**Desk robot that answers questions: product brief**

**Who and why**
- Office workers and students want a small desk ornament to play with in a break. They ask a question, pull a side lever, and the head shows an answer.
- It looks like a little vending machine on two feet, with a head on top. The emblem on its chest glows, so it also serves as a night light.
- We sell it under our own brand and have it made under contract: 30,000 a year.

**Size and mass**
- At most 85 mm wide, 80 mm deep with the lever in any position, and 125 mm tall.
- Under 150 g.

**Use**
- One finger works the lever on a bare desk; nobody holds the robot. The lever returns by itself.
- It stands on a 10° slope.
- The head shows at least four characters at once, 10 mm tall or more, readable by a seated user looking down at 35°.
- Eight hours of showing answers on one charge.
- It charges from an ordinary USB-C cable.

**Strength and safety**
- Treated as a toy: a 30 N finger push on the lever, the emblem or any button, and a 70 N upward pull on the head.
- It survives a 1 m drop.
- The battery can't be reached without a tool.

**Environment and looks**
- Indoors, including damp summers.
- Two shades of pink that can't wear or chip off.
- No screws in view from the front, sides or top.

**Maker**
- A plastics moulder with its own assembly benches.
- No mould may have more than four slides.
- Assembly is by hand with ordinary straight screwdrivers.

# The design

## A light toy that a finger can tip

At about 125 g the robot weighs 1.23 N. I estimate its centre of mass 55 mm above the desk and 0.5 mm ahead of the middle. The sole pads end at y = -15.75, so its weight resists a forward push with 1.226 × 15.25 = 18.7 N mm. Everything in the lever has to fit inside that.

The other loads are 30 N from a finger, 70 N up on the head, and a 1 m fall (0.125 × 9.81 × 1 = 1.2 J).

## Choices that the tipping limit and the open back settle

| Choice | Taken | Rejected, and why |
|---|---|---|
| Lever axis | 25.5 mm above the desk | Mid-body, 52.5 mm: a level push at full pull tips with 0.23 × 70.5 = 16 N mm, which leaves little of the 18.7 |
| Sensing the pull | Detector switch, 0.25 N | Tactile switch, 1.6 N: even 3.6 mm from the axis it adds 5.8 N mm, and the push then tips with 21 N mm |
| Steadiness | Long pads, no ballast | 30 g of steel in the feet: 155 g, over the limit |
| Display | Own board, 29 × 8 LEDs | Three 20 mm modules of 8 × 8: 24 columns hold only four characters, and need a taller head |
| Body | One shell, open at the back | Two halves: a seam down both sides |
| Head joint | Neck slides in from behind | Screws up through the roof: no straight driver stands upright inside |

The body is 65 × 56 × 72 mm. Its four slides form the side grooves, the bush's seat, the neck's slot and the legs' tenons, and keep the outer walls square.

## The lever: light to pull, hard to break

The lever swings 45° forward, and the paddle's middle is 25.5 mm from the axis. The return spring has 0.4 mm wire, a 12 mm mean diameter and 4.5 turns: 183,000 × 0.4⁴ / (64 × 12 × 4.5) = 1.36 N mm per radian. With 75° of preload it gives 1.8 N mm at rest and 2.8 pulled. The switch adds at most 0.25 × 5.6 = 1.4, so the finger meets 4.2 N mm.

A level push at full pull is then 4.2 / 18 = 0.23 N, 43.5 mm above the desk. It tips with 10 N mm against 18.7.

A 30 N push at the tip is 30 × 31.5 = 945 N mm. At the shaft's square, taken as a 6.5 mm round, that is 16 × 945 / (π × 6.5³) = 18 MPa. A bell-crank cam passes it to the shell: its upper arm stops the pull on a cradle, its rear arm stops the return on a rib. The rib sees 945 / 7.3 = 129 N on 1.3 × 4 mm, or 25 MPa. The same 129 N acts 4.3 mm beyond the square's shoulder and adds 32 × 129 × 4.3 / (π × 6.5³) = 21 MPa of bending, so the shaft sees √(21² + 3 × 18²) = 38 MPa. None of this reaches the switch, whose blade a small lobe lifts.

No screw may show, so one cross screw, driven from the open back, joins cam and shaft.

## Hanging the head on the roof

Two lugs on the neck slide under the roof. Ramps on them pull the collar down, and two screws clamp a tab to the body. If the lugs alone take 70 N, each carries 35 N, 21.4 mm from the side wall. On a 30 mm strip of roof 2.56 mm thick that is 749 / 32.8 = 23 MPa; ABS yields at about 40. But the hollow pillars at x = ±24 are open to the top and cut this strip. Their walls, 1.2 mm thick, would see 35 × 16 / (30 × 1.2² / 6) = 78 MPa if they passed all the bending on to the side walls, which is too much for ABS. So seven webs, 1.3 mm thick, bridge each hollow within this strip. The roof feeds them from the top, so only their upper 4 mm are counted: 35 × 16 / (7 × 1.3 × 4² / 6) = 23 MPa. The joint's weak spot is the side wall, which takes up the 749 N mm at the roof's edge. It is 1.93 mm thick, but 1.53 in the grooves, which fill half the strip on one side: 749 / (15 × (1.93² + 1.53²) / 6) = 49 MPa, too much.

## Letters that stay sharp from above

Columns stand 2.0 mm apart and rows 1.9. Five characters of 5 × 7 dots fit, 6 × 1.9 + 1.5 = 12.9 mm tall. A black grid gives each LED its own 1.5 mm square cell. The LEDs' tops lie 0.65 mm behind its face, so they show to atan(0.75 / 0.65) = 49° off axis. The top row, under the window's ledge, shows to about 40°.

The LEDs have 0.24 mm to spare at each end of a cell. The far column is 41 mm from the peg that locates the grid sideways; nylon that swells by 0.7% in damp air would move it 0.29 mm. The grid is therefore polystyrene.

## Pieces, materials and processes

At 30,000 a year moulds pay for every shaped plastic piece, and the colour goes into the resin.

| Pieces | Material | Process | What it asks of the shape |
|---|---|---|---|
| Body shell | ABS | moulded, four slides | ribs and bosses draw out of the back |
| Rear cover, button cap, sole plates | ABS | moulded, straight pull | screw wells and hollows along the pull |
| Head shell, head base | ABS | moulded, one front slide each | sides lean 1°; windows above the lugs |
| Legs | ABS | moulded, straight pull | symmetrical, so one mould serves both sides |
| Emblem panel | translucent PC | moulded | even 1.2 mm face |
| Light grid | HIPS | moulded | cells narrow toward the LEDs, so the webs fill |
| Lever | PC-ABS | moulded along the shaft | paddle cored from the wall side |
| Hub bush | PC | moulded | one pin forms the whole bore |
| Cam | acetal | moulded | pins and arbor along its axis |
| Return spring | stainless 301 | coiled | fitting winds it tighter |
| Window | smoked PC | die cut | flat, 1 mm |
| Sole pads; cell and display pads | microsuction foam; soft foam | die cut | flat |
| Three boards | FR4 | etched, reflowed | main board's plugs reached from the back |

## Power and leads

The bought 503035 cell holds 3.7 × 0.5 = 1.85 Wh. At a mean 0.22 W that lasts 8.4 hours. It charges at 0.25 A, so in two hours at least. On USB the loads draw through a diode and the cell is parted from them, so the charge can end with the light on.

Twelve 0.7 mm wires run to the main board: five through the neck, three from the cell, two each from the switch and the light board. Each plug on the main board has a different number of ways, so a mix-up shows at once. The rear cover carries no wire.

## Building it through the back

1. Join grid and display board, slide them up into the head shell, screw on the head base and bond the window.
2. Push the legs onto their tenons, screw them on through the sole plates, and cover the screws with the pads.
3. Fit the emblem panel and its light board.
4. Bond the bush. Wind the spring on the cam and park it on a pin, slide the cam into its cradle, push in the lever and drive the cross screw. Fit the switch.
5. Slide in the head, then fit the main board and cell.
6. Plug in the leads, the cell's last, and close the cover with four screws.

For service, the same four screws give access to the cell, the plugs and the main board.

## Check against the brief

- **Size:** met. 74 mm wide, 111 tall; about 68 deep with the lever fully forward, 56.4 at rest.
- **Mass under 150 g:** met by estimate, 125 g.
- **One finger, no tipping:** missed at the stop; met by calculation on the way there, 10 against 18.7 N mm at the paddle's middle and 12 at its lower end. The push is 38 mm off the middle, and at the paddle's lower end, then 13.8 mm above the axis, it is 4.2 / 13.8 = 0.30 N. So the foot beside the lever, taken at its middle, holds 0.30 / 2 + 0.30 × 38 / 30 = 0.53 N under 0.61 N of weight. The pads need a friction coefficient of 0.87 to keep the robot from turning; to be tested. A finger that keeps pushing at the stop tips it from 18.7 / 52 = 0.36 N, since the paddle's tip is then 52 mm from the pads' front edge. The sole pads are therefore of microsuction foam, which grips a smooth desk; it has to hold 52 / 13.25 = 3.9 N at the pads' middle for each further newton of push. How hard users push and what the pads hold has to be tested, since a rough or dusty desk may defeat them. If they fail, the toes must reach further forward, or the lever needs a clutch that slips at the stop.
- **Lever's return:** not shown. The spring leaves 1.8 N mm at rest; the shaft's friction has to be measured against it.
- **10° slope:** met by estimate. Backward is worst: atan(11.25 / 55) = 11.6°. To be confirmed on the first samples.
- **Characters and viewing angle:** met. Five, 12.9 mm tall, to about 40° in the worst row.
- **Eight hours:** not shown; 8.4 by calculation, a thin margin on an assumed draw; to be tested. Above 1.85 / 8 = 0.23 W the display must be dimmed or the cell enlarged. The night light at its full 80 mA lasts only 500 / 80 = 6.3 hours, so on the cell the controller dims it to 50 mA, which lasts 500 / 50 = 10 hours.
- **USB-C:** met; the main board ties each CC contact to ground through 5.1 kΩ.
- **30 N:** lever about 38 MPa in the shaft (PC-ABS yields at about 55) and 25 at the stop's rib (ABS, 40), emblem panel about 12 MPa in its rim (PC, 60). The shaft's sum omits the sharp step at its square, which needs a radius. The button passes its load through the tactile switch, the weak spot here; if that breaks, the cap needs a stop of its own. To be tested.
- **70 N on the head:** missed by calculation if the lugs take it all: 23 MPa in the solid roof and 23 in the webs of its hollow pillars, but 49 in the grooved side wall against about 40. Before release that wall must be thickened, or the neck screws shown to take enough of the pull; to be tested.
- **1 m drop:** to be tested.
- **Battery behind a tool:** met, four screws.
- **Damp:** met for the grid by its material. Open for the rest: the screws need a named rustproof finish, and the glued joints a test in damp air.
- **Colour, hidden screws:** met. The cover's screws show only from behind.
- **Four slides, straight drivers:** met; the body shell uses all four.
- **Limit on use:** all dots at full brightness draw up to 0.33 A, so the software allows that only for a few seconds.

What the sole pads hold at the lever's stop is still unproven, and the body's side wall isn't shown to bear the pull on the head. Both hold up the model's release.

design.py (build123d, millimetres) builds the pieces and their assembly, and ends with product, the parts list, where each made piece names the folder of its shop programs. Its other words: bodies: what moves as one, the first standing still; joins: how the copies of a body hold; joints: a tree, each at 0 in the pose drawn; flexible: thin and springy; stops: copies that meet at the end of a range; followers: pushed along until they touch; springs: their two ends; cables: drawn only; order: each copy with the way it comes from, and how far; show: about six seconds of the product at work; yearly: how many are made in a year; spec: the ratings, loads, sizes and flows of such a product. Part 1 of 2:

FILE: design.py
"""Vending machine desk robot: pull the lever, and the dot matrix in the head gives an answer."""

from math import acos, atan, cos, degrees, radians, sin, sqrt, tan

from build123d import *


# ---- Moulding and screws
DRAFT = 0.5
SHUT_OFF = 3.5  # where steel shuts on steel
EDGE_R = 0.4
ROOT_R = 0.4  # at the foot of bosses
LEAD_IN = 0.3
RAMP_H, RAMP_L = 0.6, 3  # lead-in for what slides into a pocket or slot
RIB, WEB = 1.1, 1.3
FIT = 0.1  # a side, between mouldings that locate each other
SEAM = 0.15  # a side, round covers and panels
CUT_FIT = 0.25  # a side, round die-cut pieces
SCREW_D, SCREW_HEAD_D, SCREW_HEAD_H = 2.0, 3.8, 1.66  # pan-head tapping screw
SHORT_SCREW, LONG_SCREW = 6, 10
PILOT_D, PILOT_DEPTH, CLEAR_D, BOSS_D = 1.6, 6, 2.2, 4.0
WELL_D, WELL_WALL, WELL_FLOOR = 4.6, 1.1, 1.5  # sunk screw seats
FOAM_T, FOAM_FITTED, FOAM_R = 2, 1.4, 0.5  # soft pads, squeezed by 30%

# ---- Body (origin: middle of its underside)
BODY_W, BODY_D, BODY_H = 65, 56, 72
FRONT, REAR = -BODY_D / 2, BODY_D / 2
WALL, FRONT_WALL, ROOM_R = 1.7, 2.0, 0.8
ROOF_T, ROOF_END = 2.4, 22  # the roof is thicker where the head hangs on it
RIM, REBATE = 1.3, 1.9  # seat of the rear cover
ROOM_FRONT, ROOM_REAR = FRONT + FRONT_WALL, REAR - REBATE
FACET_MARGIN, FACET_SINK = 1.8, 4.5
BEZEL_W, BEZEL_H, BEZEL_Z, BEZEL_R = 43.5, 27.5, 47.5, 3
BEZEL_LAND, BEZEL_RISE, CREST_R = 1, 0.5, 0.6
PANEL_W, PANEL_H, PANEL_Z, PANEL_R, PANEL_Y = 38, 21, 48.5, 1.8, -22.5
PLATEAU_Y = PANEL_Y + 1.0  # inner face round the panel
GROOVES, GROOVE_W, GROOVE_PITCH, GROOVE_L, GROOVE_DEPTH = 9, 3, 6, 68, 0.4
PILLAR_W, PILLAR_R = 4.6, 1.2  # hollow beams along floor and roof that carry the rear bosses
FLOOR_PILLAR_X, ROOF_PILLAR_X = 12.5, 24
ROOF_WEBS, ROOF_WEB_PITCH = 7, 4.3  # across the hollow of each roof pillar, where the head pulls on the roof
REST_X = 20  # inner edge of the two shelves on which the main board rests

# ---- Rear cover (origin: middle of the body's lower rear edge)
COVER_T, COVER_LIP, LIP_R = 1.7, 3.5, 1.6
TONGUE_RIB_W, TONGUE_RIB_H = 1.4, 2.5
COVER_SCREW_INSET, COVER_BOSS_Y = 5.7, 22.5
FLOOR_SCREWS = [(x, COVER_SCREW_INSET) for x in (-FLOOR_PILLAR_X, FLOOR_PILLAR_X)]
ROOF_SCREWS = [(x, BODY_H - COVER_SCREW_INSET) for x in (-ROOF_PILLAR_X, ROOF_PILLAR_X)]
COVER_SCREWS = ROOF_SCREWS + FLOOR_SCREWS
POST_D, POST_X, POST_Z, POST_GAP = 2, 21, 36, 0.4  # behind the main board's free corners
USB_Z, BUTTON_Z = 15.5, 27
USB_W, USB_T, USB_H, USB_GAP = 8.94, 3.26, 7.0, 0.4  # upright USB Type-C receptacle
BUTTON_D, BUTTON_PROUD, BUTTON_COLLAR, BUTTON_GAP = 7, 0.4, 1.0, 0.35
BUTTON_FLANGE_D, BUTTON_WALL, BUTTON_PIN_D = 9.4, 1.1, 2.0
TACT_W, TACT_CASE_H, TACT_H, TACT_STEM_D, TACT_TRAVEL = 5.1, 1.2, 2.0, 2.0, 0.25  # TS-1187A
BUTTON_TRAVEL = BUTTON_GAP + TACT_TRAVEL

# ---- Emblem panel and its light
PANEL_T, PANEL_LAP, PANEL_RIM = 1.2, 1.5, 4.5
PANEL_SCREW_X, PANEL_BOSS_Y = 24.8, -14.5
LIGHT_W, LIGHT_H, LIGHT_T = 57, 14, 1.0
LIGHT_Y = PANEL_BOSS_Y + PANEL_T
LIGHT_PADS, LIGHT_PAD_PITCH = (8.5, -4.2), 3.6

# ---- Head (origin: middle of its underside)
NECK_GAP, HEAD_H, HEAD_DRAFT = 1, 21.5, 1
HEAD_WALL, HEAD_ROOF, BASE_T = 1.6, 1.5, 1.6
WINDOW_W, WINDOW_H, WINDOW_T, WINDOW_R, WINDOW_Z = 61, 18.5, 1.0, 0.5, HEAD_H / 2
LEDGE_T, LEDGE_W = 1.0, 1.1
HEAD_ROOM_FRONT = FRONT + WINDOW_T + LEDGE_T
COLUMNS, ROWS, COLUMN_PITCH, ROW_PITCH = 29, 8, 2.0, 1.9
DOT, DOT_DRAFT = 1.5, 1  # the square mouth of a cell
THROAT_H = 1.1  # a cell narrows toward its LED, so that the webs between the rows fill
GRID_R = 0.25  # in the corners of the cells and at the foot of the rim
GRID_T, GRID_RIM_H, GRID_RIM_W = 0.7, 0.45, 1.2  # the rim keeps the webs off the solder
DISPLAY_W, DISPLAY_H, DISPLAY_T = 60.4, 18, 1.0
DISPLAY_STACK = GRID_T + GRID_RIM_H + DISPLAY_T
PEG_D, NOTCH_W, NOTCH_DEPTH = 1.1, 1.2, 1.2
NOTCHES = [(-DISPLAY_W / 2, 0, 0), (DISPLAY_W / 2, 0, 180), (13, -DISPLAY_H / 2, 90)]  # place on the board's edge, and the way in
DISPLAY_PAD_W, DISPLAY_PAD_H = 3, 14
MATRIX_SOCKET = (16.5, 5.1)  # on the display board's back
HEAD_SCREW_X, HEAD_SCREW_Y = 24, (-13, 19)
HEAD_SCREWS = [(x, y) for x in (-HEAD_SCREW_X, HEAD_SCREW_X) for y in HEAD_SCREW_Y]
BASE_RIB_Y, BASE_RIB_H = 9.2, 7
HEAD_BOSS_Z = 13.5
NECK_W, NECK_WALL, NECK_BORE = 16, 2.0, 8
LUG_W, LUG_T, LUG_Z, LUG_RAMP_W = 2.8, 2.2, -3.85, 1.0
NECK_KEY = 2.5  # its front corners are cut, so that it goes home one way round only
NECK_SCREW_X, NECK_SCREW_Z, TAB_END = 7.5, -9, -12
NECK_SCREWS = [(x, NECK_SCREW_Z) for x in (-NECK_SCREW_X, NECK_SCREW_X)]
COLLAR_W, COLLAR_D, COLLAR_WALL, COLLAR_R = 34, 28, 1.4, 3

# ---- Legs (origin: on the desk, under the leg's middle plane)
LEG_H, LEG_X, LEG_DRAFT = 16.5, 15, 2
FOOT_W, TOE_Y, SHIN_Y, HEEL_Y = 26, -17, -2, 12
FOOT_Z, TOE_Z, TOE_R, HEEL_R = 0.5, 10, 3.5, 0.8
LEG_WALL, LEG_RIM = 1.6, 1.0
INSTEP_R = 0.8
ANKLE_Y = (SHIN_Y + HEEL_Y) / 2
SOCKET_W, SOCKET_D, SOCKET_KEY_R = 22, 10, 2.5  # in the shin; its round front corners keep the toe forward
TENON_H = LEG_H - TOE_Z - SEAM  # it never reaches the socket's floor
LEG_SCREWS, LEG_SCREW_Z = [(-6.3, ANKLE_Y), (6.3, ANKLE_Y)], TOE_Z - LEG_WALL - WELL_FLOOR
LEG_PILOT_Z = 1.0  # the pilot holes end inside the body's floor
SOLE_T, PAD_T = 1.5, 1.0
SOLE_Y, DIMPLE_D, DIMPLE_DEPTH = (TOE_Y + HEEL_Y) / 2, 3, 0.4  # the sole plate's gate lies in a dimple
PAD_INSET, PAD_END_INSET, PAD_R = 2.4, LEG_RIM + CUT_FIT, 1.2

# ---- Lever (origin: where its axis leaves the side wall; x runs outward)
AXIS_Y, AXIS_Z, PULL = -15, 9, 45
DISC_D, DISC_PROUD, DISC_T = 15, 0.3, 1.2
BUSH_WALL = 2.4
SLEEVE_D, SLEEVE_END, SHAFT_D, SHAFT_PLAY, END_FLOAT = 10.7, -6, 8, 0.3, 0.15
HUB_D, ARM_END_D, ARM_X, ARM_T, ARM_L, ARM_TAPER, ARM_R = 11.5, 11, 1.5, 3.5, 31.5, 2, 1.2
PADDLE_H, PADDLE_T, PADDLE_R, LEVER_DRAFT = 12, 7.5, 1.0, 3
LEVER_WALL = 1.5
SQUARE, SHAFT_BORE, SHAFT_END, CROSS_SCREW_X = 6.5, 2.4, -16.8, -14.3
CAM_X, CAM_T, CAM_HUB_D, CAM_PAD = SLEEVE_END - END_FLOAT, 3, 11.5, 6
ARBOR_D, ARBOR_L, CRADLE_GAP = 10.2, 2.8, 0.3
CRANK_X = CAM_X - ARBOR_L
HUB_X = DISC_PROUD + END_FLOAT
UPPER_ARM_ANGLE, UPPER_ARM_L, REAR_ARM_ANGLE, REAR_ARM_L, CAM_ARM_W = 75, 11, -22, 10, 5  # from the rear, at rest
LOBE_ANGLE, LOBE_L, LOBE_R = 28, 6.5, 3
STOP_L = 4
GUARD_Z = 23.5  # underside of the shelf over the cam

SPRING_PIN_D, PARKING_PIN_L = 2.4, 3.5
DRIVING_PIN_L = 5.8  # it keeps the spring's leg even with the coil knocked against the side wall
WIRE_D, COIL_R, COIL_PITCH, COIL_TURNS, PRELOAD = 0.4, 6, 0.45, 4, 75
LEG_OVERHANG, PARK_GAP = 2.5, 1  # the shelf holds the fixed leg that far off its parking pin
COIL_X = CAM_X - WIRE_D
PIN_OFFSET = COIL_R + (WIRE_D + SPRING_PIN_D) / 2
COIL_START = UPPER_ARM_ANGLE + degrees(acos((PIN_OFFSET + PARK_GAP) / UPPER_ARM_L))
COIL_END = REAR_ARM_ANGLE - degrees(acos(PIN_OFFSET / REAR_ARM_L))
COIL_ANGLE = COIL_TURNS * 360 + (COIL_END - COIL_START) % 360
FIXED_LEG = (GUARD_Z - SEAM - WIRE_D / 2 - AXIS_Z - COIL_R * sin(radians(COIL_START))) / -cos(radians(COIL_START))
MOVING_LEG = sqrt(REAR_ARM_L**2 - PIN_OFFSET**2) + LEG_OVERHANG

# ---- Lever switch: a detector switch with a sliding contact (origin: middle of its terminal face)
# Its blade closes it after 1.2 +-0.3 mm and may go 4 mm; the cam lifts it 2.6 +-0.4.
SWITCH_L, SWITCH_W, SWITCH_H, SWITCH_FORCE = 12.8, 5.8, 6.5, 0.25
SWITCH_HOLES, SWITCH_HOLE_Z, TERMINAL_PITCH, TERMINAL_L = 6.5, 1.5, 5.08, 3.5
BLADE_L, BLADE_W, BLADE_T, BLADE_HINGE = 14.5, 4, 0.3, (-5.4, 0, 7.0)
BLADE_FREE, BLADE_TRAVEL = 16, 16
SWITCH_X, SWITCH_Y, SWITCH_Z = 11, -11.4, 26.7  # it hangs blade down

# ---- Cell, main board, plugs
CELL_T, CELL_L, CELL_H = 5, 37, 30  # 503035 pouch with its protection board
CELL_X, CELL_Z = -25.1, 2.1  # its inner face and underside
CELL_Y = REAR - COVER_T - FOAM_FITTED - CELL_L  # its front end; the end with the leads faces the flat of the rear cover
CELL_RAIL_END, CELL_LIP, CELL_ROOM, CELL_SWELL = 12, 4, 1.0, 0.3
CELL_PAD_H, CELL_STOP_RIBS, CELL_RAMP_H = 26, 8, 0.4
MAIN_W, MAIN_H, MAIN_T, MAIN_Z, BOARD_R = 45, 30, 1.6, 24, 1.0
MAIN_Y = REAR - 0.2 - USB_H  # its component face
MAIN_SEAT_Y, MAIN_SCREW_Z = MAIN_Y - MAIN_T, 12
MAIN_SCREWS = [(x, MAIN_SCREW_Z) for x, _ in FLOOR_SCREWS]
FLOOR_PILLAR_END, ROOF_PILLAR_END = MAIN_SEAT_Y - PILOT_DEPTH, COVER_BOSS_Y - PILOT_DEPTH
SH_PITCH, SH_T, SH_L, SH_MOUTH, SH_NOSE, SH_GRIP, SH_FRICTION = 1.0, 2.9, 4.25, 2.6, 3.0, 2.0, 0.04  # JST SH
SOCKETS = {"cell": (3, -14), "display": (5, 0), "light": (4, 8.5), "switch": (2, 16.5)}  # ways and x
SOCKET_Z = MAIN_Z + MAIN_H / 2 - 3.5
WIRE_OD = 0.7  # 30 AWG

UP, DOWN, REARWARD, FORWARD, OUTWARD, INWARD = (0, 0, 1), (0, 0, -1), (0, 1, 0), (0, -1, 0), (1, 0, 0), (-1, 0, 0)
STANDING = (Align.CENTER, Align.CENTER, Align.MIN)
CUT = Mode.SUBTRACT


# ---- Sketch planes and common sketches
def at_x(x):
    """Sketch in (y, z)."""
    return Plane.YZ.offset(x)


def at_y(y):
    """Sketch in (x, z)."""
    return Plane.XZ.offset(-y)


def at_z(z):
    return Plane.XY.offset(z)


def lean(length, angle=DRAFT):
    """What a drafted face gains over that length."""
    return length * tan(radians(angle))


def polar(radius, angle):
    return radius * cos(radians(angle)), radius * sin(radians(angle))


def circles(plane, d, points=((0, 0),)):
    with BuildSketch(plane) as sketch:
        with Locations(*points):
            Circle(d / 2)
    return sketch.sketch


def oblong(plane, w, h, centre=(0, 0), r=0):
    with BuildSketch(plane) as sketch:
        with Locations(centre):
            RectangleRounded(w, h, r) if r else Rectangle(w, h)
    return sketch.sketch


def between(plane, a0, a1, b0, b1, grown=0):
    return oblong(plane, abs(a1 - a0) + 2 * grown, abs(b1 - b0) + 2 * grown, ((a0 + a1) / 2, (b0 + b1) / 2))


def outline(plane, *points):
    with BuildSketch(plane) as sketch:
        Polygon(*points, align=None)
    return sketch.sketch


def round_edges(part, d, axis, level):
    """The circular edges of that diameter which lie at that level along the axis."""
    found = part.edges().filter_by(GeomType.CIRCLE).filter_by(lambda e: abs(2 * e.radius - d) < 0.05)
    return found.filter_by_position(axis, level - 0.01, level + 0.01)


def roots(part, axis, level):
    """The circles in which the bosses just added meet the face at that level."""
    found = part.edges(Select.LAST).filter_by(GeomType.CIRCLE).filter_by(lambda e: e.is_closed)
    return found.filter_by_position(axis, level - 0.01, level + 0.01)


# ---- Body
def facets(margin, y0, y1):
    """The four facets of the front, from a margin inside the body's edge at y0 to the bezel at y1."""
    w, h = BODY_W - 2 * margin, BODY_H - 2 * margin
    with BuildPart() as frustum:
        with Locations((-w / 2, y0, margin)):
            Wedge(w, y1 - y0, h, (w - BEZEL_W) / 2, BEZEL_Z - BEZEL_H / 2 - margin, (w + BEZEL_W) / 2, BEZEL_Z + BEZEL_H / 2 - margin, align=Align.MIN)
    return frustum.part


INNER_MARGIN = WALL + lean(ROOM_REAR - ROOM_FRONT) + FIT


def inner_front(x, z):
    """The y of the front wall's inner face."""
    shares = ((BODY_W / 2 - INNER_MARGIN - abs(x)) / ((BODY_W - BEZEL_W) / 2 - INNER_MARGIN),
              (z - INNER_MARGIN) / (BEZEL_Z - BEZEL_H / 2 - INNER_MARGIN),
              (BODY_H - INNER_MARGIN - z) / (BODY_H - INNER_MARGIN - BEZEL_Z - BEZEL_H / 2))
    return ROOM_FRONT + (PLATEAU_Y - ROOM_FRONT) * min(1, *shares)


def body_room():
    """The drafted room that the core leaves, with the rebate for the rear cover."""
    with BuildPart() as room:
        extrude(oblong(at_y(ROOM_REAR), BODY_W - 2 * WALL, BODY_H - 2 * WALL, (0, BODY_H / 2), ROOM_R), ROOM_REAR - ROOM_FRONT, FORWARD, taper=DRAFT)
        extrude(oblong(at_y(REAR), BODY_W - 2 * RIM, BODY_H - 2 * RIM, (0, BODY_H / 2), ROOM_R), REBATE, FORWARD, taper=DRAFT)
    return room.part


def roof_underside(y):
    return BODY_H - ROOF_T - lean(ROOF_END - y)


def ankle(z, inset, xs=(0,)):
    """The socket in the shin, or with an inset the tenon that fills it."""
    with BuildSketch(at_z(z)) as sketch:
        with Locations(*[(x, ANKLE_Y) for x in xs]):
            Rectangle(SOCKET_W - 2 * inset, SOCKET_D - 2 * inset)
        fillet(sketch.vertices().group_by(Axis.Y)[0], SOCKET_KEY_R - inset)
        fillet(sketch.vertices().group_by(Axis.Y)[-1], ROOM_R)
    return sketch.sketch


def pillar_pockets():
    """The hollows of the pillars, open to the underside and to the top of the roof. The walls of the legs' tenons go on through them,
    and webs bridge those in the roof."""
    front, rear = ANKLE_Y - SOCKET_D / 2 + FIT, ANKLE_Y + SOCKET_D / 2 - FIT
    floor_spans = (ROOM_FRONT, front - RAMP_H), (front + WEB + SEAM, rear - WEB - SEAM), (rear + RAMP_H, FLOOR_PILLAR_END - RIB)
    roof_ends = [ROOF_PILLAR_END - WEB - k * ROOF_WEB_PITCH for k in range(ROOF_WEBS + 1)]
    roof_spans = [(y - ROOF_WEB_PITCH + WEB, y) for y in roof_ends[:-1]] + [(ROOM_FRONT, roof_ends[-1])]
    hollows = [  # x, the z of the mouth and of the bottom, and from which y to which
        *[(x, 0, z + PILLAR_W / 2 - WEB, *span) for x, z in MAIN_SCREWS for span in floor_spans],
        *[(x, BODY_H, z - PILLAR_W / 2 + WEB, *span) for x, z in ROOF_SCREWS for span in roof_spans],
    ]
    half = PILLAR_W / 2 - RIB
    with BuildPart() as pockets:
        for x, mouth, bottom, y0, y1 in hollows:
            less = lean(abs(bottom - mouth))
            loft([between(at_z(mouth), x - half, x + half, y0, y1).face(),
                  between(at_z(bottom), x - half, x + half, max(y0, inner_front(x, bottom)), y1, -less).face()], ruled=True)
    return pockets.part


def cam_cradle():
    """A web with a hollow that holds the cam in line for the shaft. At full pull the cam's upper arm lies flat on its flank."""
    web_x, axis = BODY_W / 2 + CRANK_X - CAM_T / 2, Vector(AXIS_Y, AXIS_Z)
    root, tip = [axis + Vector(s, CAM_ARM_W / 2).rotate(Axis.Z, UPPER_ARM_ANGLE + PULL) for s in (0, UPPER_ARM_L + CAM_ARM_W / 2)]
    with BuildPart() as web:
        extrude(between(at_y(AXIS_Y), web_x - WEB / 2, web_x + WEB / 2, WALL / 2, GUARD_Z + RIB / 2), AXIS_Y - ROOM_FRONT, FORWARD, taper=-DRAFT)
        extrude(circles(at_x(web_x), CAM_HUB_D + 2 * CRADLE_GAP, [(AXIS_Y, AXIS_Z)]), WEB, both=True, mode=CUT)
        extrude(outline(at_x(web_x), root, (AXIS_Y, AXIS_Z), (AXIS_Y, GUARD_Z + RIB), (tip.X, GUARD_Z + RIB), tip), WEB, both=True, mode=CUT)
    return web.part


def make_body_shell():
    side, buried = BODY_W / 2, WALL - 0.5
    web_x = side + CRANK_X - CAM_T / 2
    tip_y, tip_z = polar(REAR_ARM_L, REAR_ARM_ANGLE)
    rest_y, rest_z = AXIS_Y + tip_y - STOP_L / 2, AXIS_Z + tip_z - CAM_ARM_W / 2
    pad_y = AXIS_Y + DISC_D / 2 + WEB
    cell_top, cell_stop = CELL_Z + CELL_H + CELL_ROOM, CELL_Y - FOAM_FITTED
    lip_x = CELL_X + CELL_SWELL + lean(CELL_RAIL_END - CELL_Y)
    stop_zs = [CELL_Z + (CELL_H - CELL_PAD_H) / 2 + k * (CELL_PAD_H - RIB) / (CELL_STOP_RIBS - 1) for k in range(CELL_STOP_RIBS)]
    neck_z, tab_y = BODY_H + NECK_GAP + NECK_SCREW_Z, -NECK_W / 2 + lean(-NECK_SCREW_Z)
    ribs = [  # x0, x1, z0, z1 at the y named next, then the y of its end
        (buried - side, side - buried, BODY_H - ROOF_T, BODY_H - buried, ROOF_END, ROOF_END),  # thickens the roof
        (web_x - WEB / 2, web_x + WEB / 2, buried, rest_z, rest_y, rest_y + STOP_L),  # stops the return
        (REST_X, side - buried, GUARD_Z, GUARD_Z + RIB, MAIN_SEAT_Y, MAIN_SEAT_Y),  # shelf over the cam: seat of the spring's fixed leg, rest of the main board
        (side - BUSH_WALL, side - buried, buried, AXIS_Z + DISC_D / 2 + WEB, pad_y, pad_y),  # backs the seat of the hub bush
        (lip_x, lip_x + WEB, buried, CELL_Z + CELL_LIP, CELL_RAIL_END, CELL_RAIL_END),  # lower rail of the cell
        (lip_x, lip_x + WEB, cell_top - CELL_LIP, cell_top + RIB / 2, CELL_RAIL_END, CELL_RAIL_END),  # upper rail
        (buried - side, -REST_X, cell_top, cell_top + WEB, MAIN_SEAT_Y, MAIN_SEAT_Y),  # roof of its pocket, rest of the main board
        (CELL_X - RIB / 2, lip_x + RIB / 2, buried, cell_top + RIB / 2, cell_stop, cell_stop),  # its front stop: a spine
        *[(buried - side, CELL_X, z, z + RIB, cell_stop, cell_stop) for z in stop_zs],  # and a comb under the whole pad
        *[(x - WEB / 2, x + WEB / 2, buried, z, y, y) for screws, y in ((FLOOR_SCREWS, COVER_BOSS_Y), (MAIN_SCREWS, MAIN_SEAT_Y)) for x, z in screws],  # webs of the bosses
        *[(x - WEB / 2, x + WEB / 2, z, BODY_H - buried, COVER_BOSS_Y, COVER_BOSS_Y) for x, z in ROOF_SCREWS],
        *[(x - RIB / 2, x + RIB / 2, neck_z, BODY_H - buried, tab_y - RAMP_H, tab_y - RAMP_H) for x in (-NECK_SCREW_X, NECK_SCREW_X)],
    ]
    pillars = [  # x, z0, z1 and the y of its end
        *[(x, buried / 2, z + PILLAR_W / 2, FLOOR_PILLAR_END) for x, z in MAIN_SCREWS],
        *[(x, z - PILLAR_W / 2, BODY_H - buried / 2, ROOF_PILLAR_END) for x, z in ROOF_SCREWS],
    ]
    front_bosses = [  # x, z and the y of the seat
        *[(x, neck_z, tab_y) for x in (-NECK_SCREW_X, NECK_SCREW_X)],
        *[(x, PANEL_Z, PANEL_BOSS_Y) for x in (-PANEL_SCREW_X, PANEL_SCREW_X)],
        *[(SWITCH_X + x, SWITCH_Z - SWITCH_HOLE_Z, SWITCH_Y - SWITCH_W / 2) for x in (-SWITCH_HOLES / 2, SWITCH_HOLES / 2)],
    ]
    bosses = [  # the same, and the y of the root
        *[(x, z, y, inner_front(x, z)) for x, z, y in front_bosses],
        *[(x, z, COVER_BOSS_Y, ROOF_PILLAR_END) for x, z in ROOF_SCREWS],
        *[(x, z, COVER_BOSS_Y, FLOOR_PILLAR_END) for x, z in FLOOR_SCREWS],
        *[(x, z, MAIN_SEAT_Y, FLOOR_PILLAR_END) for x, z in MAIN_SCREWS],
    ]
    legs = (-LEG_X, LEG_X)
    leg_screws = [(leg + x, y) for leg in legs for x, y in LEG_SCREWS]
    with BuildPart() as shell:
        Box(BODY_W, BODY_D, BODY_H, align=STANDING)
        fillet(shell.edges(), EDGE_R)
        add(body_room(), mode=CUT)
        add(facets(INNER_MARGIN, ROOM_FRONT, PLATEAU_Y))
        for x0, x1, z0, z1, y, end in ribs:
            extrude(between(at_y(ROOM_FRONT), x0, x1, z0, z1, lean(y - ROOM_FRONT)), end - ROOM_FRONT, REARWARD, taper=DRAFT)
        add(cam_cradle())
        for x, z0, z1, end in pillars:
            extrude(oblong(at_y(end), PILLAR_W, z1 - z0, (x, (z0 + z1) / 2), PILLAR_R), end - ROOM_FRONT, FORWARD, taper=-DRAFT)
        for x, z, y, root in bosses:
            extrude(circles(at_y(y), BOSS_D, [(x, z)]), y - root + RIB, FORWARD, taper=-DRAFT)
            extrude(circles(at_y(y), PILOT_D + lean(SHORT_SCREW), [(x, z)]), y - root, FORWARD, taper=DRAFT, mode=CUT)
            extrude(circles(at_y(y), CLEAR_D, [(x, z)]), LEAD_IN, FORWARD, taper=45, mode=CUT)
        # Ramps that lead the cell in, on both rails and on the roof of its pocket
        extrude(outline(at_z(CELL_Z), (CELL_X, CELL_RAIL_END - 2 * RAMP_L), (lip_x + CELL_RAMP_H, CELL_RAIL_END), (CELL_X, CELL_RAIL_END)), CELL_H + RAMP_H, UP, mode=CUT)
        extrude(outline(at_x(CELL_X - CELL_T), (MAIN_SEAT_Y - 2 * RAMP_L, cell_top - RAMP_H), (MAIN_SEAT_Y, cell_top - RAMP_H), (MAIN_SEAT_Y, cell_top + CELL_RAMP_H)), CELL_T + RIB, OUTWARD, mode=CUT)
        # Sunk facets, raised bezel and the sloped recess of the emblem panel
        add(facets(FACET_MARGIN, FRONT, FRONT + FACET_SINK), mode=CUT)
        crest = oblong(at_y(FRONT + FACET_SINK - BEZEL_RISE), BEZEL_W - 2 * BEZEL_LAND, BEZEL_H - 2 * BEZEL_LAND, (0, BEZEL_Z), BEZEL_R - BEZEL_LAND)
        opening = oblong(at_y(PANEL_Y), PANEL_W + 2 * SEAM, PANEL_H + 2 * SEAM, (0, PANEL_Z), PANEL_R + SEAM)
        extrude(crest, 2 * BEZEL_RISE, REARWARD, taper=-degrees(atan(BEZEL_LAND / BEZEL_RISE)))
        loft([crest.face(), opening.face()], ruled=True, mode=CUT)
        fillet([shell.edges().sort_by_distance(edge @ 0.5)[0] for edge in crest.edges()], CREST_R)
        extrude(opening, PLATEAU_Y - PANEL_Y, REARWARD, mode=CUT)
        # Grooves of the right side
        with BuildSketch(at_x(-side)):
            with Locations((0, BODY_H / 2)), GridLocations(GROOVE_PITCH, 0, GROOVES, 1):
                Rectangle(GROOVE_W, GROOVE_L)
        extrude(amount=GROOVE_DEPTH, taper=5, mode=CUT)
        # Seat of the hub bush
        extrude(circles(at_x(side), DISC_D + 2 * FIT, [(AXIS_Y, AXIS_Z)]), DISC_T - DISC_PROUD, INWARD, mode=CUT)
        extrude(circles(at_x(side), SLEEVE_D + 2 * FIT, [(AXIS_Y, AXIS_Z)]), BUSH_WALL + lean(pad_y - ROOM_FRONT), INWARD, mode=CUT)
        # Slot for the neck
        with BuildSketch(at_z(BODY_H)) as slot:
            with Locations((0, -NECK_W / 2 - FIT)):
                Rectangle(NECK_W + 2 * FIT, BODY_D, align=(Align.CENTER, Align.MIN))
            chamfer(slot.vertices().group_by(Axis.Y)[0], NECK_KEY)
        extrude(amount=-ROOF_T - lean(BODY_D), mode=CUT)
        # A hollow tenon for each leg, with two bosses tied to its walls
        extrude(ankle(0, FIT, legs), TENON_H, DOWN, taper=DRAFT)
        fillet(shell.edges(Select.LAST).filter_by_position(Axis.Z, -0.01, 0.01).filter_by(lambda e: abs(e.center().Y - ANKLE_Y) < SOCKET_D and abs(e.center().X) < LEG_X + FOOT_W / 2), ROOT_R)
        chamfer(shell.edges().group_by(Axis.Z)[0], LEAD_IN)
        extrude(ankle(0, FIT + WEB, legs), TENON_H, DOWN, taper=-DRAFT, mode=CUT)
        extrude(circles(at_z(-TENON_H), BOSS_D, leg_screws), TENON_H, UP, taper=-DRAFT)
        for x, y in leg_screws:
            extrude(oblong(at_z(-TENON_H), RIB, SOCKET_D - WEB, (x, y)), TENON_H, UP, taper=-DRAFT)
        extrude(circles(at_z(-TENON_H), PILOT_D + lean(SHORT_SCREW), leg_screws), TENON_H + LEG_PILOT_Z, UP, taper=DRAFT, mode=CUT)
        extrude(circles(at_z(-TENON_H), CLEAR_D, leg_screws), LEAD_IN, UP, taper=45, mode=CUT)
        add(pillar_pockets(), mode=CUT)
    return shell.part


WELL_DEPTH = REAR - COVER_BOSS_Y - WELL_FLOOR


def make_rear_cover():
    inner, middle = -COVER_T, (0, BODY_H / 2)
    w, h = BODY_W - 2 * (RIM + SEAM), BODY_H - 2 * (RIM + SEAM)
    lip_w, lip_h = BODY_W - 2 * (WALL + SEAM), BODY_H - 2 * (WALL + SEAM)
    tongue_top, tongue_l = BODY_H - FIT, REAR - COVER_T - NECK_W / 2 - SEAM
    post_y = MAIN_Y + POST_GAP - REAR
    with BuildPart() as cover:
        with BuildSketch(at_y(inner)):
            with Locations(middle):
                RectangleRounded(w, h, ROOM_R - FIT)
            with Locations((0, tongue_top)):
                Rectangle(NECK_W, 2 * RIM, align=(Align.CENTER, Align.MAX))
        extrude(amount=-COVER_T, taper=1)
        # Locating lip, broken under the tongue and round the cell
        with BuildSketch(at_y(inner)):
            with Locations(middle):
                RectangleRounded(lip_w, lip_h, LIP_R)
                RectangleRounded(lip_w - 2 * WELL_WALL, lip_h - 2 * WELL_WALL, LIP_R - WELL_WALL, mode=CUT)
            with Locations((0, BODY_H)):
                Rectangle(NECK_W + 4, 10, mode=CUT)
            with Locations((CELL_X + CELL_LIP, CELL_Z + CELL_H + CELL_LIP)):
                Rectangle(BODY_W, BODY_H, align=Align.MAX, mode=CUT)
        extrude(amount=COVER_LIP, taper=1)
        # Tongue that closes the neck's slot, with a rib under it
        extrude(between(at_y(inner), -NECK_W / 2, NECK_W / 2, tongue_top - WALL, tongue_top), tongue_l, FORWARD, taper=DRAFT)
        extrude(between(at_y(inner), -TONGUE_RIB_W / 2, TONGUE_RIB_W / 2, tongue_top - WALL - TONGUE_RIB_H, tongue_top - WALL / 2), tongue_l, FORWARD, taper=DRAFT)
        # Four shallow screw wells
        extrude(circles(at_y(COVER_BOSS_Y - REAR), WELL_D + 2 * WELL_WALL, COVER_SCREWS), REAR - COVER_BOSS_Y - COVER_T, REARWARD, taper=-1)
        extrude(circles(at_y(-WELL_DEPTH), WELL_D, COVER_SCREWS), WELL_DEPTH, REARWARD, taper=-1, mode=CUT)
        extrude(circles(at_y(-WELL_DEPTH), CLEAR_D, COVER_SCREWS), WELL_FLOOR, FORWARD, mode=CUT)
        # Posts that catch the main board in a fall
        extrude(circles(at_y(post_y), POST_D, [(-POST_X, POST_Z), (POST_X, POST_Z)]), inner - post_y, REARWARD, taper=-1)
        fillet(roots(cover, Axis.Y, inner), ROOT_R)
        # Guide of the power button, and the opening for the USB Type-C receptacle
        extrude(circles(at_y(inner), BUTTON_FLANGE_D, [(0, BUTTON_Z)]), BUTTON_COLLAR, FORWARD)
        extrude(circles(at_y(0), BUTTON_D + 2 * SEAM, [(0, BUTTON_Z)]), COVER_T + BUTTON_COLLAR, FORWARD, mode=CUT)
        with BuildSketch(at_y(0)):
            with Locations((0, USB_Z)):
                SlotOverall(USB_W + 2 * USB_GAP, USB_T + 2 * USB_GAP)
        extrude(amount=COVER_T, mode=CUT)
    return cover.part


def make_emblem_panel():
    """Origin: middle of its face."""
    flange_y, seat_y = PLATEAU_Y + SEAM - PANEL_Y, PANEL_BOSS_Y - PANEL_Y
    ears, cup_d = [(-PANEL_SCREW_X, 0), (PANEL_SCREW_X, 0)], BOSS_D + 2 * SEAM
    with BuildPart() as panel:
        with BuildSketch(at_y(flange_y)):
            RectangleRounded(PANEL_W + 2 * PANEL_LAP, PANEL_H + 2 * PANEL_LAP, PANEL_R + PANEL_LAP)
            SlotCenterToCenter(2 * PANEL_SCREW_X, cup_d + 4 * PANEL_T)
        extrude(amount=-PANEL_T)
        extrude(oblong(at_y(0), PANEL_W, PANEL_H, r=PANEL_R), flange_y, REARWARD)
        fillet(panel.faces().sort_by(Axis.Y)[0].edges(), EDGE_R / 2)
        extrude(oblong(at_y(PANEL_T), PANEL_W - 2 * PANEL_T, PANEL_H - 2 * PANEL_T, r=PANEL_R - PANEL_T), flange_y, REARWARD, mode=CUT)
        # Rim and ties that carry a finger's push to the cups
        with BuildSketch(at_y(flange_y + PANEL_T)):
            RectangleRounded(PANEL_W + 2 * PANEL_LAP, PANEL_H + 2 * PANEL_LAP, PANEL_R + PANEL_LAP)
            Rectangle(2 * PANEL_SCREW_X, WEB)
            RectangleRounded(PANEL_W + 2 * (PANEL_LAP - WEB), PANEL_H + 2 * (PANEL_LAP - WEB), PANEL_R + PANEL_LAP - WEB, mode=CUT)
        extrude(amount=-PANEL_RIM, taper=DRAFT)
        # Cups that sit on the body's bosses and carry the light board
        extrude(circles(at_y(seat_y + PANEL_T), cup_d + 2 * PANEL_T, ears), seat_y - flange_y, FORWARD, taper=-1)
        extrude(circles(at_y(seat_y), cup_d, ears), seat_y - flange_y, FORWARD, taper=-1, mode=CUT)
        extrude(circles(at_y(seat_y), CLEAR_D, ears), PANEL_T, REARWARD, mode=CUT)
    return panel.part


def make_button_cap():
    """It floats clear of the switch's stem, so that no tolerance can hold that pressed. Origin: the rear cover's outer face; z points out."""
    flange_z, pin_z = -COVER_T - BUTTON_COLLAR, MAIN_Y + TACT_H + BUTTON_GAP - REAR
    crown_z = BUTTON_PROUD - BUTTON_WALL
    with BuildPart() as cap:
        extrude(circles(at_z(flange_z), BUTTON_D), BUTTON_PROUD - flange_z, UP, taper=DRAFT)
        fillet(cap.edges().sort_by(Axis.Z)[-1], EDGE_R)
        extrude(circles(at_z(flange_z), BUTTON_FLANGE_D), BUTTON_WALL, DOWN)
        extrude(circles(at_z(crown_z), BUTTON_D - 2 * BUTTON_WALL), crown_z - flange_z + BUTTON_WALL, DOWN, taper=-DRAFT, mode=CUT)
        extrude(circles(at_z(crown_z), BUTTON_PIN_D), crown_z - pin_z, DOWN, taper=DRAFT)
    return cap.part


# ---- Head
def head_form(wall, front, height):
    """The head's block, or its room: sides and back lean in, the face stands upright."""
    w, top = BODY_W - 2 * wall, lean(height, HEAD_DRAFT)
    d, face = REAR - wall - front, lean(height) if wall else 0
    with BuildPart() as form:
        with Locations(Plane((-w / 2, REAR - wall, 0), x_dir=OUTWARD, z_dir=FORWARD)):
            Wedge(w, height, d, top, top, w - top, d - face, align=Align.MIN)
    return form.part


def make_head_shell():
    roof_z, middle = HEAD_H - HEAD_ROOF, (0, WINDOW_Z)
    slot_y = HEAD_ROOM_FRONT + DISPLAY_STACK + FOAM_FITTED  # at the roof; it opens downward
    slot_x, buried, guide_end = DISPLAY_W / 2 - DISPLAY_PAD_W - CUT_FIT, BODY_W / 2 - RIB, BASE_T + SEAM
    with BuildPart() as shell:
        add(head_form(0, FRONT, HEAD_H))
        fillet(shell.edges(), EDGE_R)
        add(head_form(HEAD_WALL, HEAD_ROOM_FRONT, roof_z), mode=CUT)
        fillet(shell.edges(Select.LAST).filter_by(lambda e: e.center().Z > BASE_T and e.center().Y > HEAD_ROOM_FRONT + LEDGE_T), ROOT_R)
        # Ribs on which the display's two pads bear, each with a ramp
        for hand in (-1, 1):
            extrude(between(at_z(roof_z), hand * slot_x, hand * buried, slot_y, slot_y + WEB + EDGE_R), roof_z - guide_end, DOWN, taper=DRAFT)
        extrude(outline(at_x(0), (slot_y, guide_end), (slot_y + RAMP_H + SEAM, guide_end), (slot_y, guide_end + RAMP_L)), DISPLAY_W / 2 + FIT, both=True, mode=CUT)
        # Window recess, with a ledge that has the window in front of it and the light grid behind it
        extrude(oblong(at_y(FRONT), WINDOW_W, WINDOW_H, middle), WINDOW_T, REARWARD, mode=CUT)
        extrude(oblong(at_y(FRONT), WINDOW_W - 2 * LEDGE_W, WINDOW_H - 2 * LEDGE_W, middle), HEAD_ROOM_FRONT + lean(roof_z) - FRONT, REARWARD, mode=CUT)
        # Bosses for the head base
        extrude(circles(at_z(HEAD_BOSS_Z), BOSS_D, HEAD_SCREWS), roof_z - HEAD_BOSS_Z, UP, taper=-DRAFT)
        fillet(roots(shell, Axis.Z, roof_z), ROOT_R)
        extrude(circles(at_z(HEAD_BOSS_Z), PILOT_D, HEAD_SCREWS), roof_z - HEAD_BOSS_Z, UP, mode=CUT)
        extrude(circles(at_z(HEAD_BOSS_Z), CLEAR_D, HEAD_SCREWS), LEAD_IN, UP, taper=45, mode=CUT)
    return shell.part


def lug_windows():
    """The steel that comes down through the head base to form the top of each lug, and the cut corners of the neck."""
    with BuildPart() as windows:
        for hand in (-1, 1):
            extrude(between(at_z(LUG_Z), hand * NECK_W / 2, hand * (NECK_W / 2 + LUG_W), -NECK_W / 2, NECK_W / 2), BASE_T - LUG_Z, UP, taper=-SHUT_OFF)
            corner = [(hand * (NECK_W / 2 + x), y - NECK_W / 2) for x, y in ((-NECK_KEY, 0), (NECK_KEY, 0), (0, NECK_KEY))]
            extrude(outline(at_z(LUG_Z), *corner[::hand]), BASE_T - LUG_Z, UP, taper=-SHUT_OFF)
    return windows.part


def make_head_base():
    side, seat_z = BODY_W / 2 - HEAD_WALL - SEAM, HEAD_BOSS_Z - WELL_FLOOR
    neck_h, hollow = LUG_T - LUG_Z, NECK_W - 2 * NECK_WALL
    with BuildPart() as base:
        extrude(between(Plane.XY, -side, side, HEAD_ROOM_FRONT + SEAM, REAR - HEAD_WALL - SEAM), BASE_T, UP, taper=HEAD_DRAFT)
        fillet(base.edges().filter_by(lambda e: FIT < e.center().Z < BASE_T - FIT), ROOM_R)
        # Collar that stands on the body's roof
        extrude(oblong(Plane.XY, COLLAR_W, COLLAR_D, r=COLLAR_R), NECK_GAP, DOWN)
        extrude(oblong(Plane.XY, COLLAR_W - 2 * COLLAR_WALL, COLLAR_D - 2 * COLLAR_WALL, r=COLLAR_R - COLLAR_WALL), NECK_GAP, DOWN, mode=CUT)
        # Square neck, with a lug on each side and the wire passage
        extrude(oblong(Plane.XY, NECK_W + 2 * LUG_W, NECK_W), neck_h, DOWN, taper=DRAFT)
        extrude(oblong(Plane.XY, hollow, hollow, r=1), neck_h, DOWN, taper=-DRAFT, mode=CUT)
        add(lug_windows(), mode=CUT)
        extrude(circles(Plane.XY, NECK_BORE), BASE_T, UP, mode=CUT)
        # A ramp on each lug rises to the underside of the roof, and draws the collar down as the neck slides home
        ramp = [(y, roof_underside(y) - BODY_H - NECK_GAP) for y in (NECK_W / 2 - LEAD_IN, 0)]
        with BuildPart(mode=Mode.PRIVATE) as rib:
            extrude(outline(at_x(0), (-NECK_W / 4, LUG_Z), (ramp[0][0], LUG_Z), *ramp), LUG_RAMP_W / 2, both=True)
        with GridLocations(NECK_W + LUG_W, 0, 2, 1):
            add(rib.part)
        # The neck's front wall goes on down as a tab, which two screws clamp to the body
        extrude(between(at_z(-neck_h), -NECK_W / 2 - LUG_W, NECK_W / 2 + LUG_W, -NECK_W / 2, NECK_WALL - NECK_W / 2, -lean(neck_h)), -neck_h - TAB_END, DOWN, taper=DRAFT)
        extrude(circles(at_y(-NECK_W / 2), CLEAR_D, NECK_SCREWS), NECK_WALL, REARWARD, mode=CUT)
        # Screw wells
        extrude(circles(at_z(HEAD_BOSS_Z), WELL_D + 2 * WELL_WALL, HEAD_SCREWS), HEAD_BOSS_Z - BASE_T, DOWN, taper=-DRAFT)
        fillet(roots(base, Axis.Z, BASE_T), ROOT_R)
        with BuildSketch(at_z(BASE_T + BASE_RIB_H)):  # ribs that carry a pull from the wells to the neck
            with GridLocations(0, 2 * BASE_RIB_Y, 1, 2):
                Rectangle(2 * HEAD_SCREW_X, WEB)
            with Locations((0, sum(HEAD_SCREW_Y) / 2)), GridLocations(2 * HEAD_SCREW_X, 0, 2, 1):
                Rectangle(WEB, HEAD_SCREW_Y[1] - HEAD_SCREW_Y[0])
        extrude(amount=-BASE_RIB_H, taper=-DRAFT)
        extrude(circles(at_z(seat_z), WELL_D, HEAD_SCREWS), seat_z, DOWN, taper=-DRAFT, mode=CUT)
        extrude(circles(at_z(seat_z), CLEAR_D, HEAD_SCREWS), WELL_FLOOR, UP, mode=CUT)
    return base.part


def make_window():
    with BuildPart() as window:
        extrude(oblong(Plane.XY, WINDOW_W - 2 * CUT_FIT, WINDOW_H - 2 * CUT_FIT, r=WINDOW_R), WINDOW_T, UP)
    return window.part


def make_light_grid():
    """One shallow square cell for each LED, which shows to 49 degrees off its axis. Origin: middle of its face; z points to the viewer."""
    w, h = WINDOW_W - 2 * SEAM, WINDOW_H - 2 * SEAM
    side, funnel = lean(GRID_T, DOT_DRAFT), (DOT - THROAT_H) / 2
    with BuildPart() as grid:
        extrude(oblong(Plane.XY, w, h), GRID_T + GRID_RIM_H, DOWN)
        extrude(oblong(at_z(-GRID_T), w - 2 * GRID_RIM_W, h - 2 * GRID_RIM_W), GRID_RIM_H, DOWN, mode=CUT)
        fillet(grid.edges().filter_by_position(Axis.Z, -GRID_T - 0.01, -GRID_T + 0.01), GRID_R)
        with BuildPart(mode=Mode.PRIVATE) as cell:
            with Locations(Plane((-DOT / 2, -DOT / 2, 0), x_dir=OUTWARD, z_dir=REARWARD)):
                Wedge(DOT, GRID_T, DOT, side, funnel, DOT - side, DOT - funnel, align=Align.MIN)
            fillet(cell.edges().group_by(Axis.Z)[1], GRID_R)
        with GridLocations(COLUMN_PITCH, ROW_PITCH, COLUMNS, ROWS):
            add(cell.part, mode=CUT)
        # Pegs for the notches of the display board: two set its height, the third its place sideways
        pegs = [Vector(x, y) + Vector(polar(PEG_D / 2 - FIT, way)) for x, y, way in NOTCHES]
        extrude(circles(at_z(-GRID_T - GRID_RIM_H), PEG_D, pegs), DISPLAY_T - FIT, DOWN)
        chamfer(grid.edges().group_by(Axis.Z)[0], LEAD_IN)
    return grid.part


def foam_pad(w, h):
    with BuildPart() as pad:
        extrude(oblong(Plane.XY, w, h, r=FOAM_R), FOAM_T, UP)
    return pad.part


def make_display_pad():
    """It presses the display board and the light grid against the ledge."""
    return foam_pad(DISPLAY_PAD_W, DISPLAY_PAD_H)


# ---- Legs
def boot(inset):
    """The leg's outer form, or with an inset the room in its foot."""
    half, height = FOOT_W / 2 - inset, (TOE_Z - inset if inset else LEG_H) - FOOT_Z
    with BuildPart() as toe:
        extrude(between(at_z(FOOT_Z), -half, half, TOE_Y + inset, ANKLE_Y), TOE_Z - FOOT_Z - inset, UP, taper=LEG_DRAFT)
        fillet(toe.edges().filter_by(lambda e: e.center().Z > 2 * FOOT_Z and e.center().Y < 0), TOE_R - inset)
    with BuildPart() as form:
        extrude(between(at_z(FOOT_Z), -half, half, SHIN_Y + inset, HEEL_Y - inset), height, UP, taper=LEG_DRAFT)
        fillet(form.edges().filter_by(lambda e: 2 * FOOT_Z < e.center().Z < height), EDGE_R)
        add(toe.part)
        instep = form.edges().filter_by(Axis.X).sort_by_distance((0, SHIN_Y + inset, TOE_Z - inset))[0]
        if not inset:
            fillet(instep, INSTEP_R)
    return form.part


def footprint(z, inset):
    with BuildSketch(at_z(z)) as sketch:
        with Locations((0, SOLE_Y)):
            Rectangle(FOOT_W - 2 * inset, HEEL_Y - TOE_Y - 2 * inset)
        fillet(sketch.vertices().group_by(Axis.Y)[-1], HEEL_R)
        fillet(sketch.vertices().group_by(Axis.Y)[0], TOE_R - inset)
    return sketch.sketch


def make_leg():
    with BuildPart() as leg:
        add(boot(0))
        add(boot(LEG_WALL), mode=CUT)
        # Rebate for the sole plate
        extrude(footprint(FOOT_Z, LEG_RIM), PAD_T + SOLE_T + SEAM - FOOT_Z, UP, mode=CUT)
        # Socket for the body's tenon, with the two screw holes in its floor
        extrude(ankle(LEG_H, 0), LEG_H - TOE_Z, DOWN, taper=DRAFT, mode=CUT)
        chamfer(leg.faces().sort_by(Axis.Z)[-1].inner_wires()[0].edges(), ROOT_R)
        extrude(circles(at_z(TOE_Z), CLEAR_D, LEG_SCREWS), LEG_WALL, DOWN, mode=CUT)
    return leg.part


def make_sole_plate():
    """Its wells stand under the floor of the leg's socket, so that the same two screws hold both; the pad hides them."""
    top = PAD_T + SOLE_T
    with BuildPart() as plate:
        extrude(footprint(PAD_T, LEG_RIM + SEAM), SOLE_T, UP)
        extrude(circles(at_z(LEG_SCREW_Z + WELL_FLOOR), WELL_D + 2 * WELL_WALL, LEG_SCREWS), LEG_SCREW_Z + WELL_FLOOR - top, DOWN, taper=-1)
        fillet(roots(plate, Axis.Z, top), ROOT_R)
        extrude(circles(at_z(LEG_SCREW_Z), WELL_D, LEG_SCREWS), LEG_SCREW_Z - PAD_T, DOWN, taper=-1, mode=CUT)
        extrude(circles(at_z(LEG_SCREW_Z), CLEAR_D, LEG_SCREWS), WELL_FLOOR, UP, mode=CUT)
        extrude(circles(at_z(PAD_T), DIMPLE_D, [(0, SOLE_Y)]), DIMPLE_DEPTH, UP, taper=45, mode=CUT)
    return plate.part


def make_sole_pad():
    """It reaches the leg's rim at toe and heel, since its front edge is what the robot tips over."""
    with BuildPart() as pad:
        extrude(oblong(Plane.XY, FOOT_W - 2 * PAD_INSET, HEEL_Y - TOE_Y - 2 * PAD_END_INSET, (0, SOLE_Y), PAD_R), PAD_T, UP)
    return pad.part


# ---- Lever
def arm_outline(x, z0, z1, inset=0):
    """The tapering arm between two heights; its sides touch the circle of its round end."""
    half = [(ARM_END_D / 2 - inset - z * sin(radians(ARM_TAPER))) / cos(radians(ARM_TAPER)) for z in (z0, z1)]
    with BuildSketch(at_x(x)) as sketch:
        Polygon((-half[0], z0), (half[0], z0), (half[1], z1), (-half[1], z1), align=None)
    return sketch.sketch


def shaft_square(play=0):
    """The square at the shaft's shoulder; the journal's circle takes off its corners."""
    with BuildSketch(at_x(CAM_X)) as sketch:
        Circle(SHAFT_D / 2 + play - lean(HUB_X - CAM_X))
        Rectangle(SQUARE + 2 * play, SQUARE + 2 * play, mode=Mode.INTERSECT)
    return sketch.sketch


def shaft_bore():
    with BuildPart() as bore:
        extrude(circles(at_x(SHAFT_END), SHAFT_BORE), ARM_X + ARM_T - LEVER_WALL - SHAFT_END, OUTWARD, taper=DRAFT)
    return bore.part

def make_lever():
    paddle_z = ARM_L - PADDLE_H
    with BuildPart() as paddle:
        extrude(arm_outline(ARM_X, paddle_z, ARM_L), PADDLE_T, OUTWARD, taper=LEVER_DRAFT)
        fillet(paddle.edges().filter_by(lambda e: e.center().X > ARM_X + 0.1), PADDLE_R)
    with BuildPart() as lever:
        with BuildSketch(at_x(ARM_X)):
            with BuildLine():
                y, z = polar(ARM_END_D / 2, ARM_TAPER)
                top = y - lean(paddle_z + PADDLE_H / 2 - z, ARM_TAPER), paddle_z + PADDLE_H / 2
                ThreePointArc((-y, z), (0, -ARM_END_D / 2), (y, z))
                Polyline((y, z), top, (-top[0], top[1]), (-y, z))
            make_face()
        extrude(amount=ARM_T, dir=OUTWARD, taper=LEVER_DRAFT)
        fillet(lever.faces().sort_by(Axis.X)[-1].edges().sort_by(Axis.Z)[:-1], ARM_R)
        add(paddle.part)
        extrude(circles(at_x(HUB_X), HUB_D), ARM_X - HUB_X, OUTWARD)
        # The paddle is cored out from the side that faces the wall
        extrude(arm_outline(ARM_X, paddle_z + LEVER_WALL, ARM_L - LEVER_WALL, LEVER_WALL), PADDLE_T - LEVER_WALL, OUTWARD, taper=LEVER_DRAFT, mode=CUT)
        # Hollow shaft: a journal that runs on a film of silicone oil, then the square for the cam with its cross screw
        extrude(circles(at_x(HUB_X), SHAFT_D), HUB_X - CAM_X, INWARD, taper=DRAFT)
        fillet(round_edges(lever, SHAFT_D, Axis.X, HUB_X), ROOT_R)
        extrude(shaft_square(), CAM_X - SHAFT_END, INWARD, taper=DRAFT)
        chamfer(lever.faces().sort_by(Axis.X)[0].edges(), LEAD_IN)
        add(shaft_bore(), mode=CUT)
        extrude(circles(at_y(0), PILOT_D, [(CROSS_SCREW_X, 0)]), SHAFT_D / 2, both=True, mode=CUT)
    return lever.part


def make_hub_bush():
    """Its flange is the disc on the side wall; its sleeve, carries the shaft."""
    seat_x, bore, outer = DISC_PROUD - DISC_T, (SHAFT_D + SHAFT_PLAY) / 2, SLEEVE_D / 2
    mouth, nose = (DISC_PROUD, bore), (SLEEVE_END, outer - lean(seat_x - SLEEVE_END))
    with BuildPart() as bush:
        with BuildSketch() as profile:
            Polygon(mouth, (DISC_PROUD, DISC_D / 2), (seat_x, DISC_D / 2), (seat_x, outer), nose, (SLEEVE_END, bore - lean(DISC_PROUD - SLEEVE_END)), align=None)
            chamfer([profile.vertices().sort_by_distance(corner)[0] for corner in (mouth, nose)], LEAD_IN)
        revolve(axis=Axis.X)
    return bush.part


def make_cam():
    """A bell crank that carries the return spring ready wound, between its two pins. The upper arm stops the pull, the rear arm
    stops the return, and the lobe lifts the switch's blade."""
    cam_l, pad_h = CAM_X - SHAFT_END + 2 * FIT, SCREW_HEAD_D + 2 * EDGE_R
    arms = (UPPER_ARM_L, UPPER_ARM_ANGLE), (REAR_ARM_L, REAR_ARM_ANGLE)
    with BuildPart() as cam:
        with BuildSketch(at_x(CRANK_X)):
            for length, angle in arms:
                with Locations(polar(length / 2, angle)):
                    SlotCenterToCenter(length, CAM_ARM_W, rotation=angle)
            with Locations(polar(REAR_ARM_L, REAR_ARM_ANGLE)):  # the foot on which it rests
                Rectangle(STOP_L, CAM_ARM_W / 2, align=Align.MAX)
        extrude(amount=-CAM_T)
        # Hub, with the lobe and the seat of the cross screw under it
        with BuildSketch(at_x(CRANK_X)):
            with Locations(polar(LOBE_L, LOBE_ANGLE)):
                Circle(LOBE_R)
            with Locations((CAM_PAD, 0)):
                Rectangle(2 * LOBE_R, pad_h, align=(Align.MIN, Align.CENTER), mode=CUT)
            Circle(CAM_HUB_D / 2)
            Rectangle(CAM_PAD, pad_h, align=(Align.MIN, Align.CENTER))
        extrude(amount=ARBOR_L - cam_l)
        # Arbor of the spring, its parking pin on the upper arm and its driving pin on the rear arm
        extrude(circles(at_x(CRANK_X), ARBOR_D), ARBOR_L, OUTWARD)
        for arm, length in zip(arms, (PARKING_PIN_L, DRIVING_PIN_L)):
            with Locations(at_x(CRANK_X)), Locations(polar(*arm)):
                Cone(SPRING_PIN_D / 2, SPRING_PIN_D / 2 - lean(length), length, align=STANDING)
            chamfer(cam.edges().group_by(Axis.X)[-1], LEAD_IN)
        extrude(shaft_square(FIT), cam_l, INWARD, taper=DRAFT, mode=CUT)
        chamfer(cam.faces().filter_by(Axis.X).filter_by_position(Axis.X, CAM_X - FIT, CAM_X + FIT)[0].inner_wires()[0].edges(), LEAD_IN)
        extrude(circles(at_y(CAM_PAD), CLEAR_D, [(CROSS_SCREW_X, 0)]), 2 * CAM_PAD, FORWARD, mode=CUT)
    return cam.part


def spring_line():
    """Fixed leg, left-handed coil and moving leg, as the spring sits with the lever at rest."""
    helix = Plane((COIL_X, 0, 0), x_dir=(0, *polar(1, COIL_START)), z_dir=INWARD) * Edge.make_helix(COIL_PITCH, COIL_PITCH * COIL_ANGLE / 360, COIL_R, lefthand=True)
    arcs = round(COIL_ANGLE / 90)
    coil = [Edge.make_three_point_arc(*(helix @ ((k + share) / arcs) for share in (0, 0.5, 1))) for k in range(arcs)]
    fixed_leg, moving_leg = Vector(0, *polar(FIXED_LEG, COIL_START - 90)), Vector(0, *polar(MOVING_LEG, COIL_END + 90))
    return Wire([Line(helix @ 0 + fixed_leg, helix @ 0), *coil, Line(helix @ 1, helix @ 1 + moving_leg)])


def make_return_spring():
    path = spring_line()
    with BuildPart() as spring:
        sweep(circles(Plane(path @ 0, z_dir=path % 0), WIRE_D), path, clean=False)
    return spring.part


# ---- Boards and the cell's pad
def bare_board(w, h, t, holes=()):
    with BuildPart() as board:
        extrude(oblong(Plane.XY, w, h, r=BOARD_R), t, UP)
        if holes:
            extrude(circles(Plane.XY, CLEAR_D, holes), t, UP, mode=CUT)
    return board.part


def on_main_board(x, z):
    """A place on the body, in the coordinates of the main board, whose parts face the rear."""
    return -x, z - MAIN_Z


def make_main_board():
    return bare_board(MAIN_W, MAIN_H, MAIN_T, [on_main_board(*screw) for screw in MAIN_SCREWS])


def make_display_board():
    with BuildPart() as board:
        add(bare_board(DISPLAY_W, DISPLAY_H, DISPLAY_T))
        with BuildSketch():
            for x, y, way in NOTCHES:
                with Locations((x, y)):
                    SlotOverall(2 * NOTCH_DEPTH, NOTCH_W, rotation=way)
        extrude(amount=DISPLAY_T, mode=CUT)
    return board.part


def make_light_board():
    return bare_board(LIGHT_W, LIGHT_H, LIGHT_T, [(-PANEL_SCREW_X, 0), (PANEL_SCREW_X, 0)])


def make_cell_pad():
    """One on each end of the cell: they cushion it, and hold it once the rear cover is on."""
    return foam_pad(CELL_T, CELL_PAD_H)


# ---- Bought parts
def make_screw(length):
    with BuildPart() as screw:
        with BuildSketch(Plane.XZ):
            Polygon((0, -length), (0.2, -length), (SCREW_D / 2, 1.6 - length), (SCREW_D / 2, 0), (SCREW_HEAD_D / 2, 0), (SCREW_HEAD_D / 2, 0.96), (1.3, SCREW_HEAD_H), (0, SCREW_HEAD_H), align=None)
        revolve(axis=Axis.Z)
        with BuildSketch(at_z(SCREW_HEAD_H)):
            with PolarLocations(0, 2, 0, 180):
                Rectangle(2, 0.45)
        extrude(amount=-0.9, mode=CUT)
    return screw.part


def make_cell():
    """Origin: lower front corner of its inner face."""
    with BuildPart() as cell:
        Box(CELL_T, CELL_L, CELL_H, align=(Align.MAX, Align.MIN, Align.MIN))
        fillet(cell.edges().filter_by(Axis.Y), 1)
    return cell.part


def make_lever_switch():
    with BuildPart() as switch:
        Box(SWITCH_L, SWITCH_W, SWITCH_H, align=STANDING)
        extrude(circles(at_y(-SWITCH_W / 2), CLEAR_D, [(-SWITCH_HOLES / 2, SWITCH_HOLE_Z), (SWITCH_HOLES / 2, SWITCH_HOLE_Z)]), SWITCH_W, REARWARD, mode=CUT)
        with Locations((0, 0, -TERMINAL_L)), GridLocations(TERMINAL_PITCH, 0, 2, 1):
            Box(0.9, 0.4, TERMINAL_L, align=STANDING)
        with Locations((BLADE_HINGE[0], 0, SWITCH_H)), GridLocations(0, (SWITCH_W + BLADE_W + FIT) / 2, 1, 2):
            Box(2, (SWITCH_W - BLADE_W - FIT) / 2, 1.1, align=STANDING)
        extrude(circles(at_y(-SWITCH_W / 2 + EDGE_R), 0.7, [BLADE_HINGE[::2]]), SWITCH_W - 2 * EDGE_R, REARWARD, mode=CUT)
    return switch.part
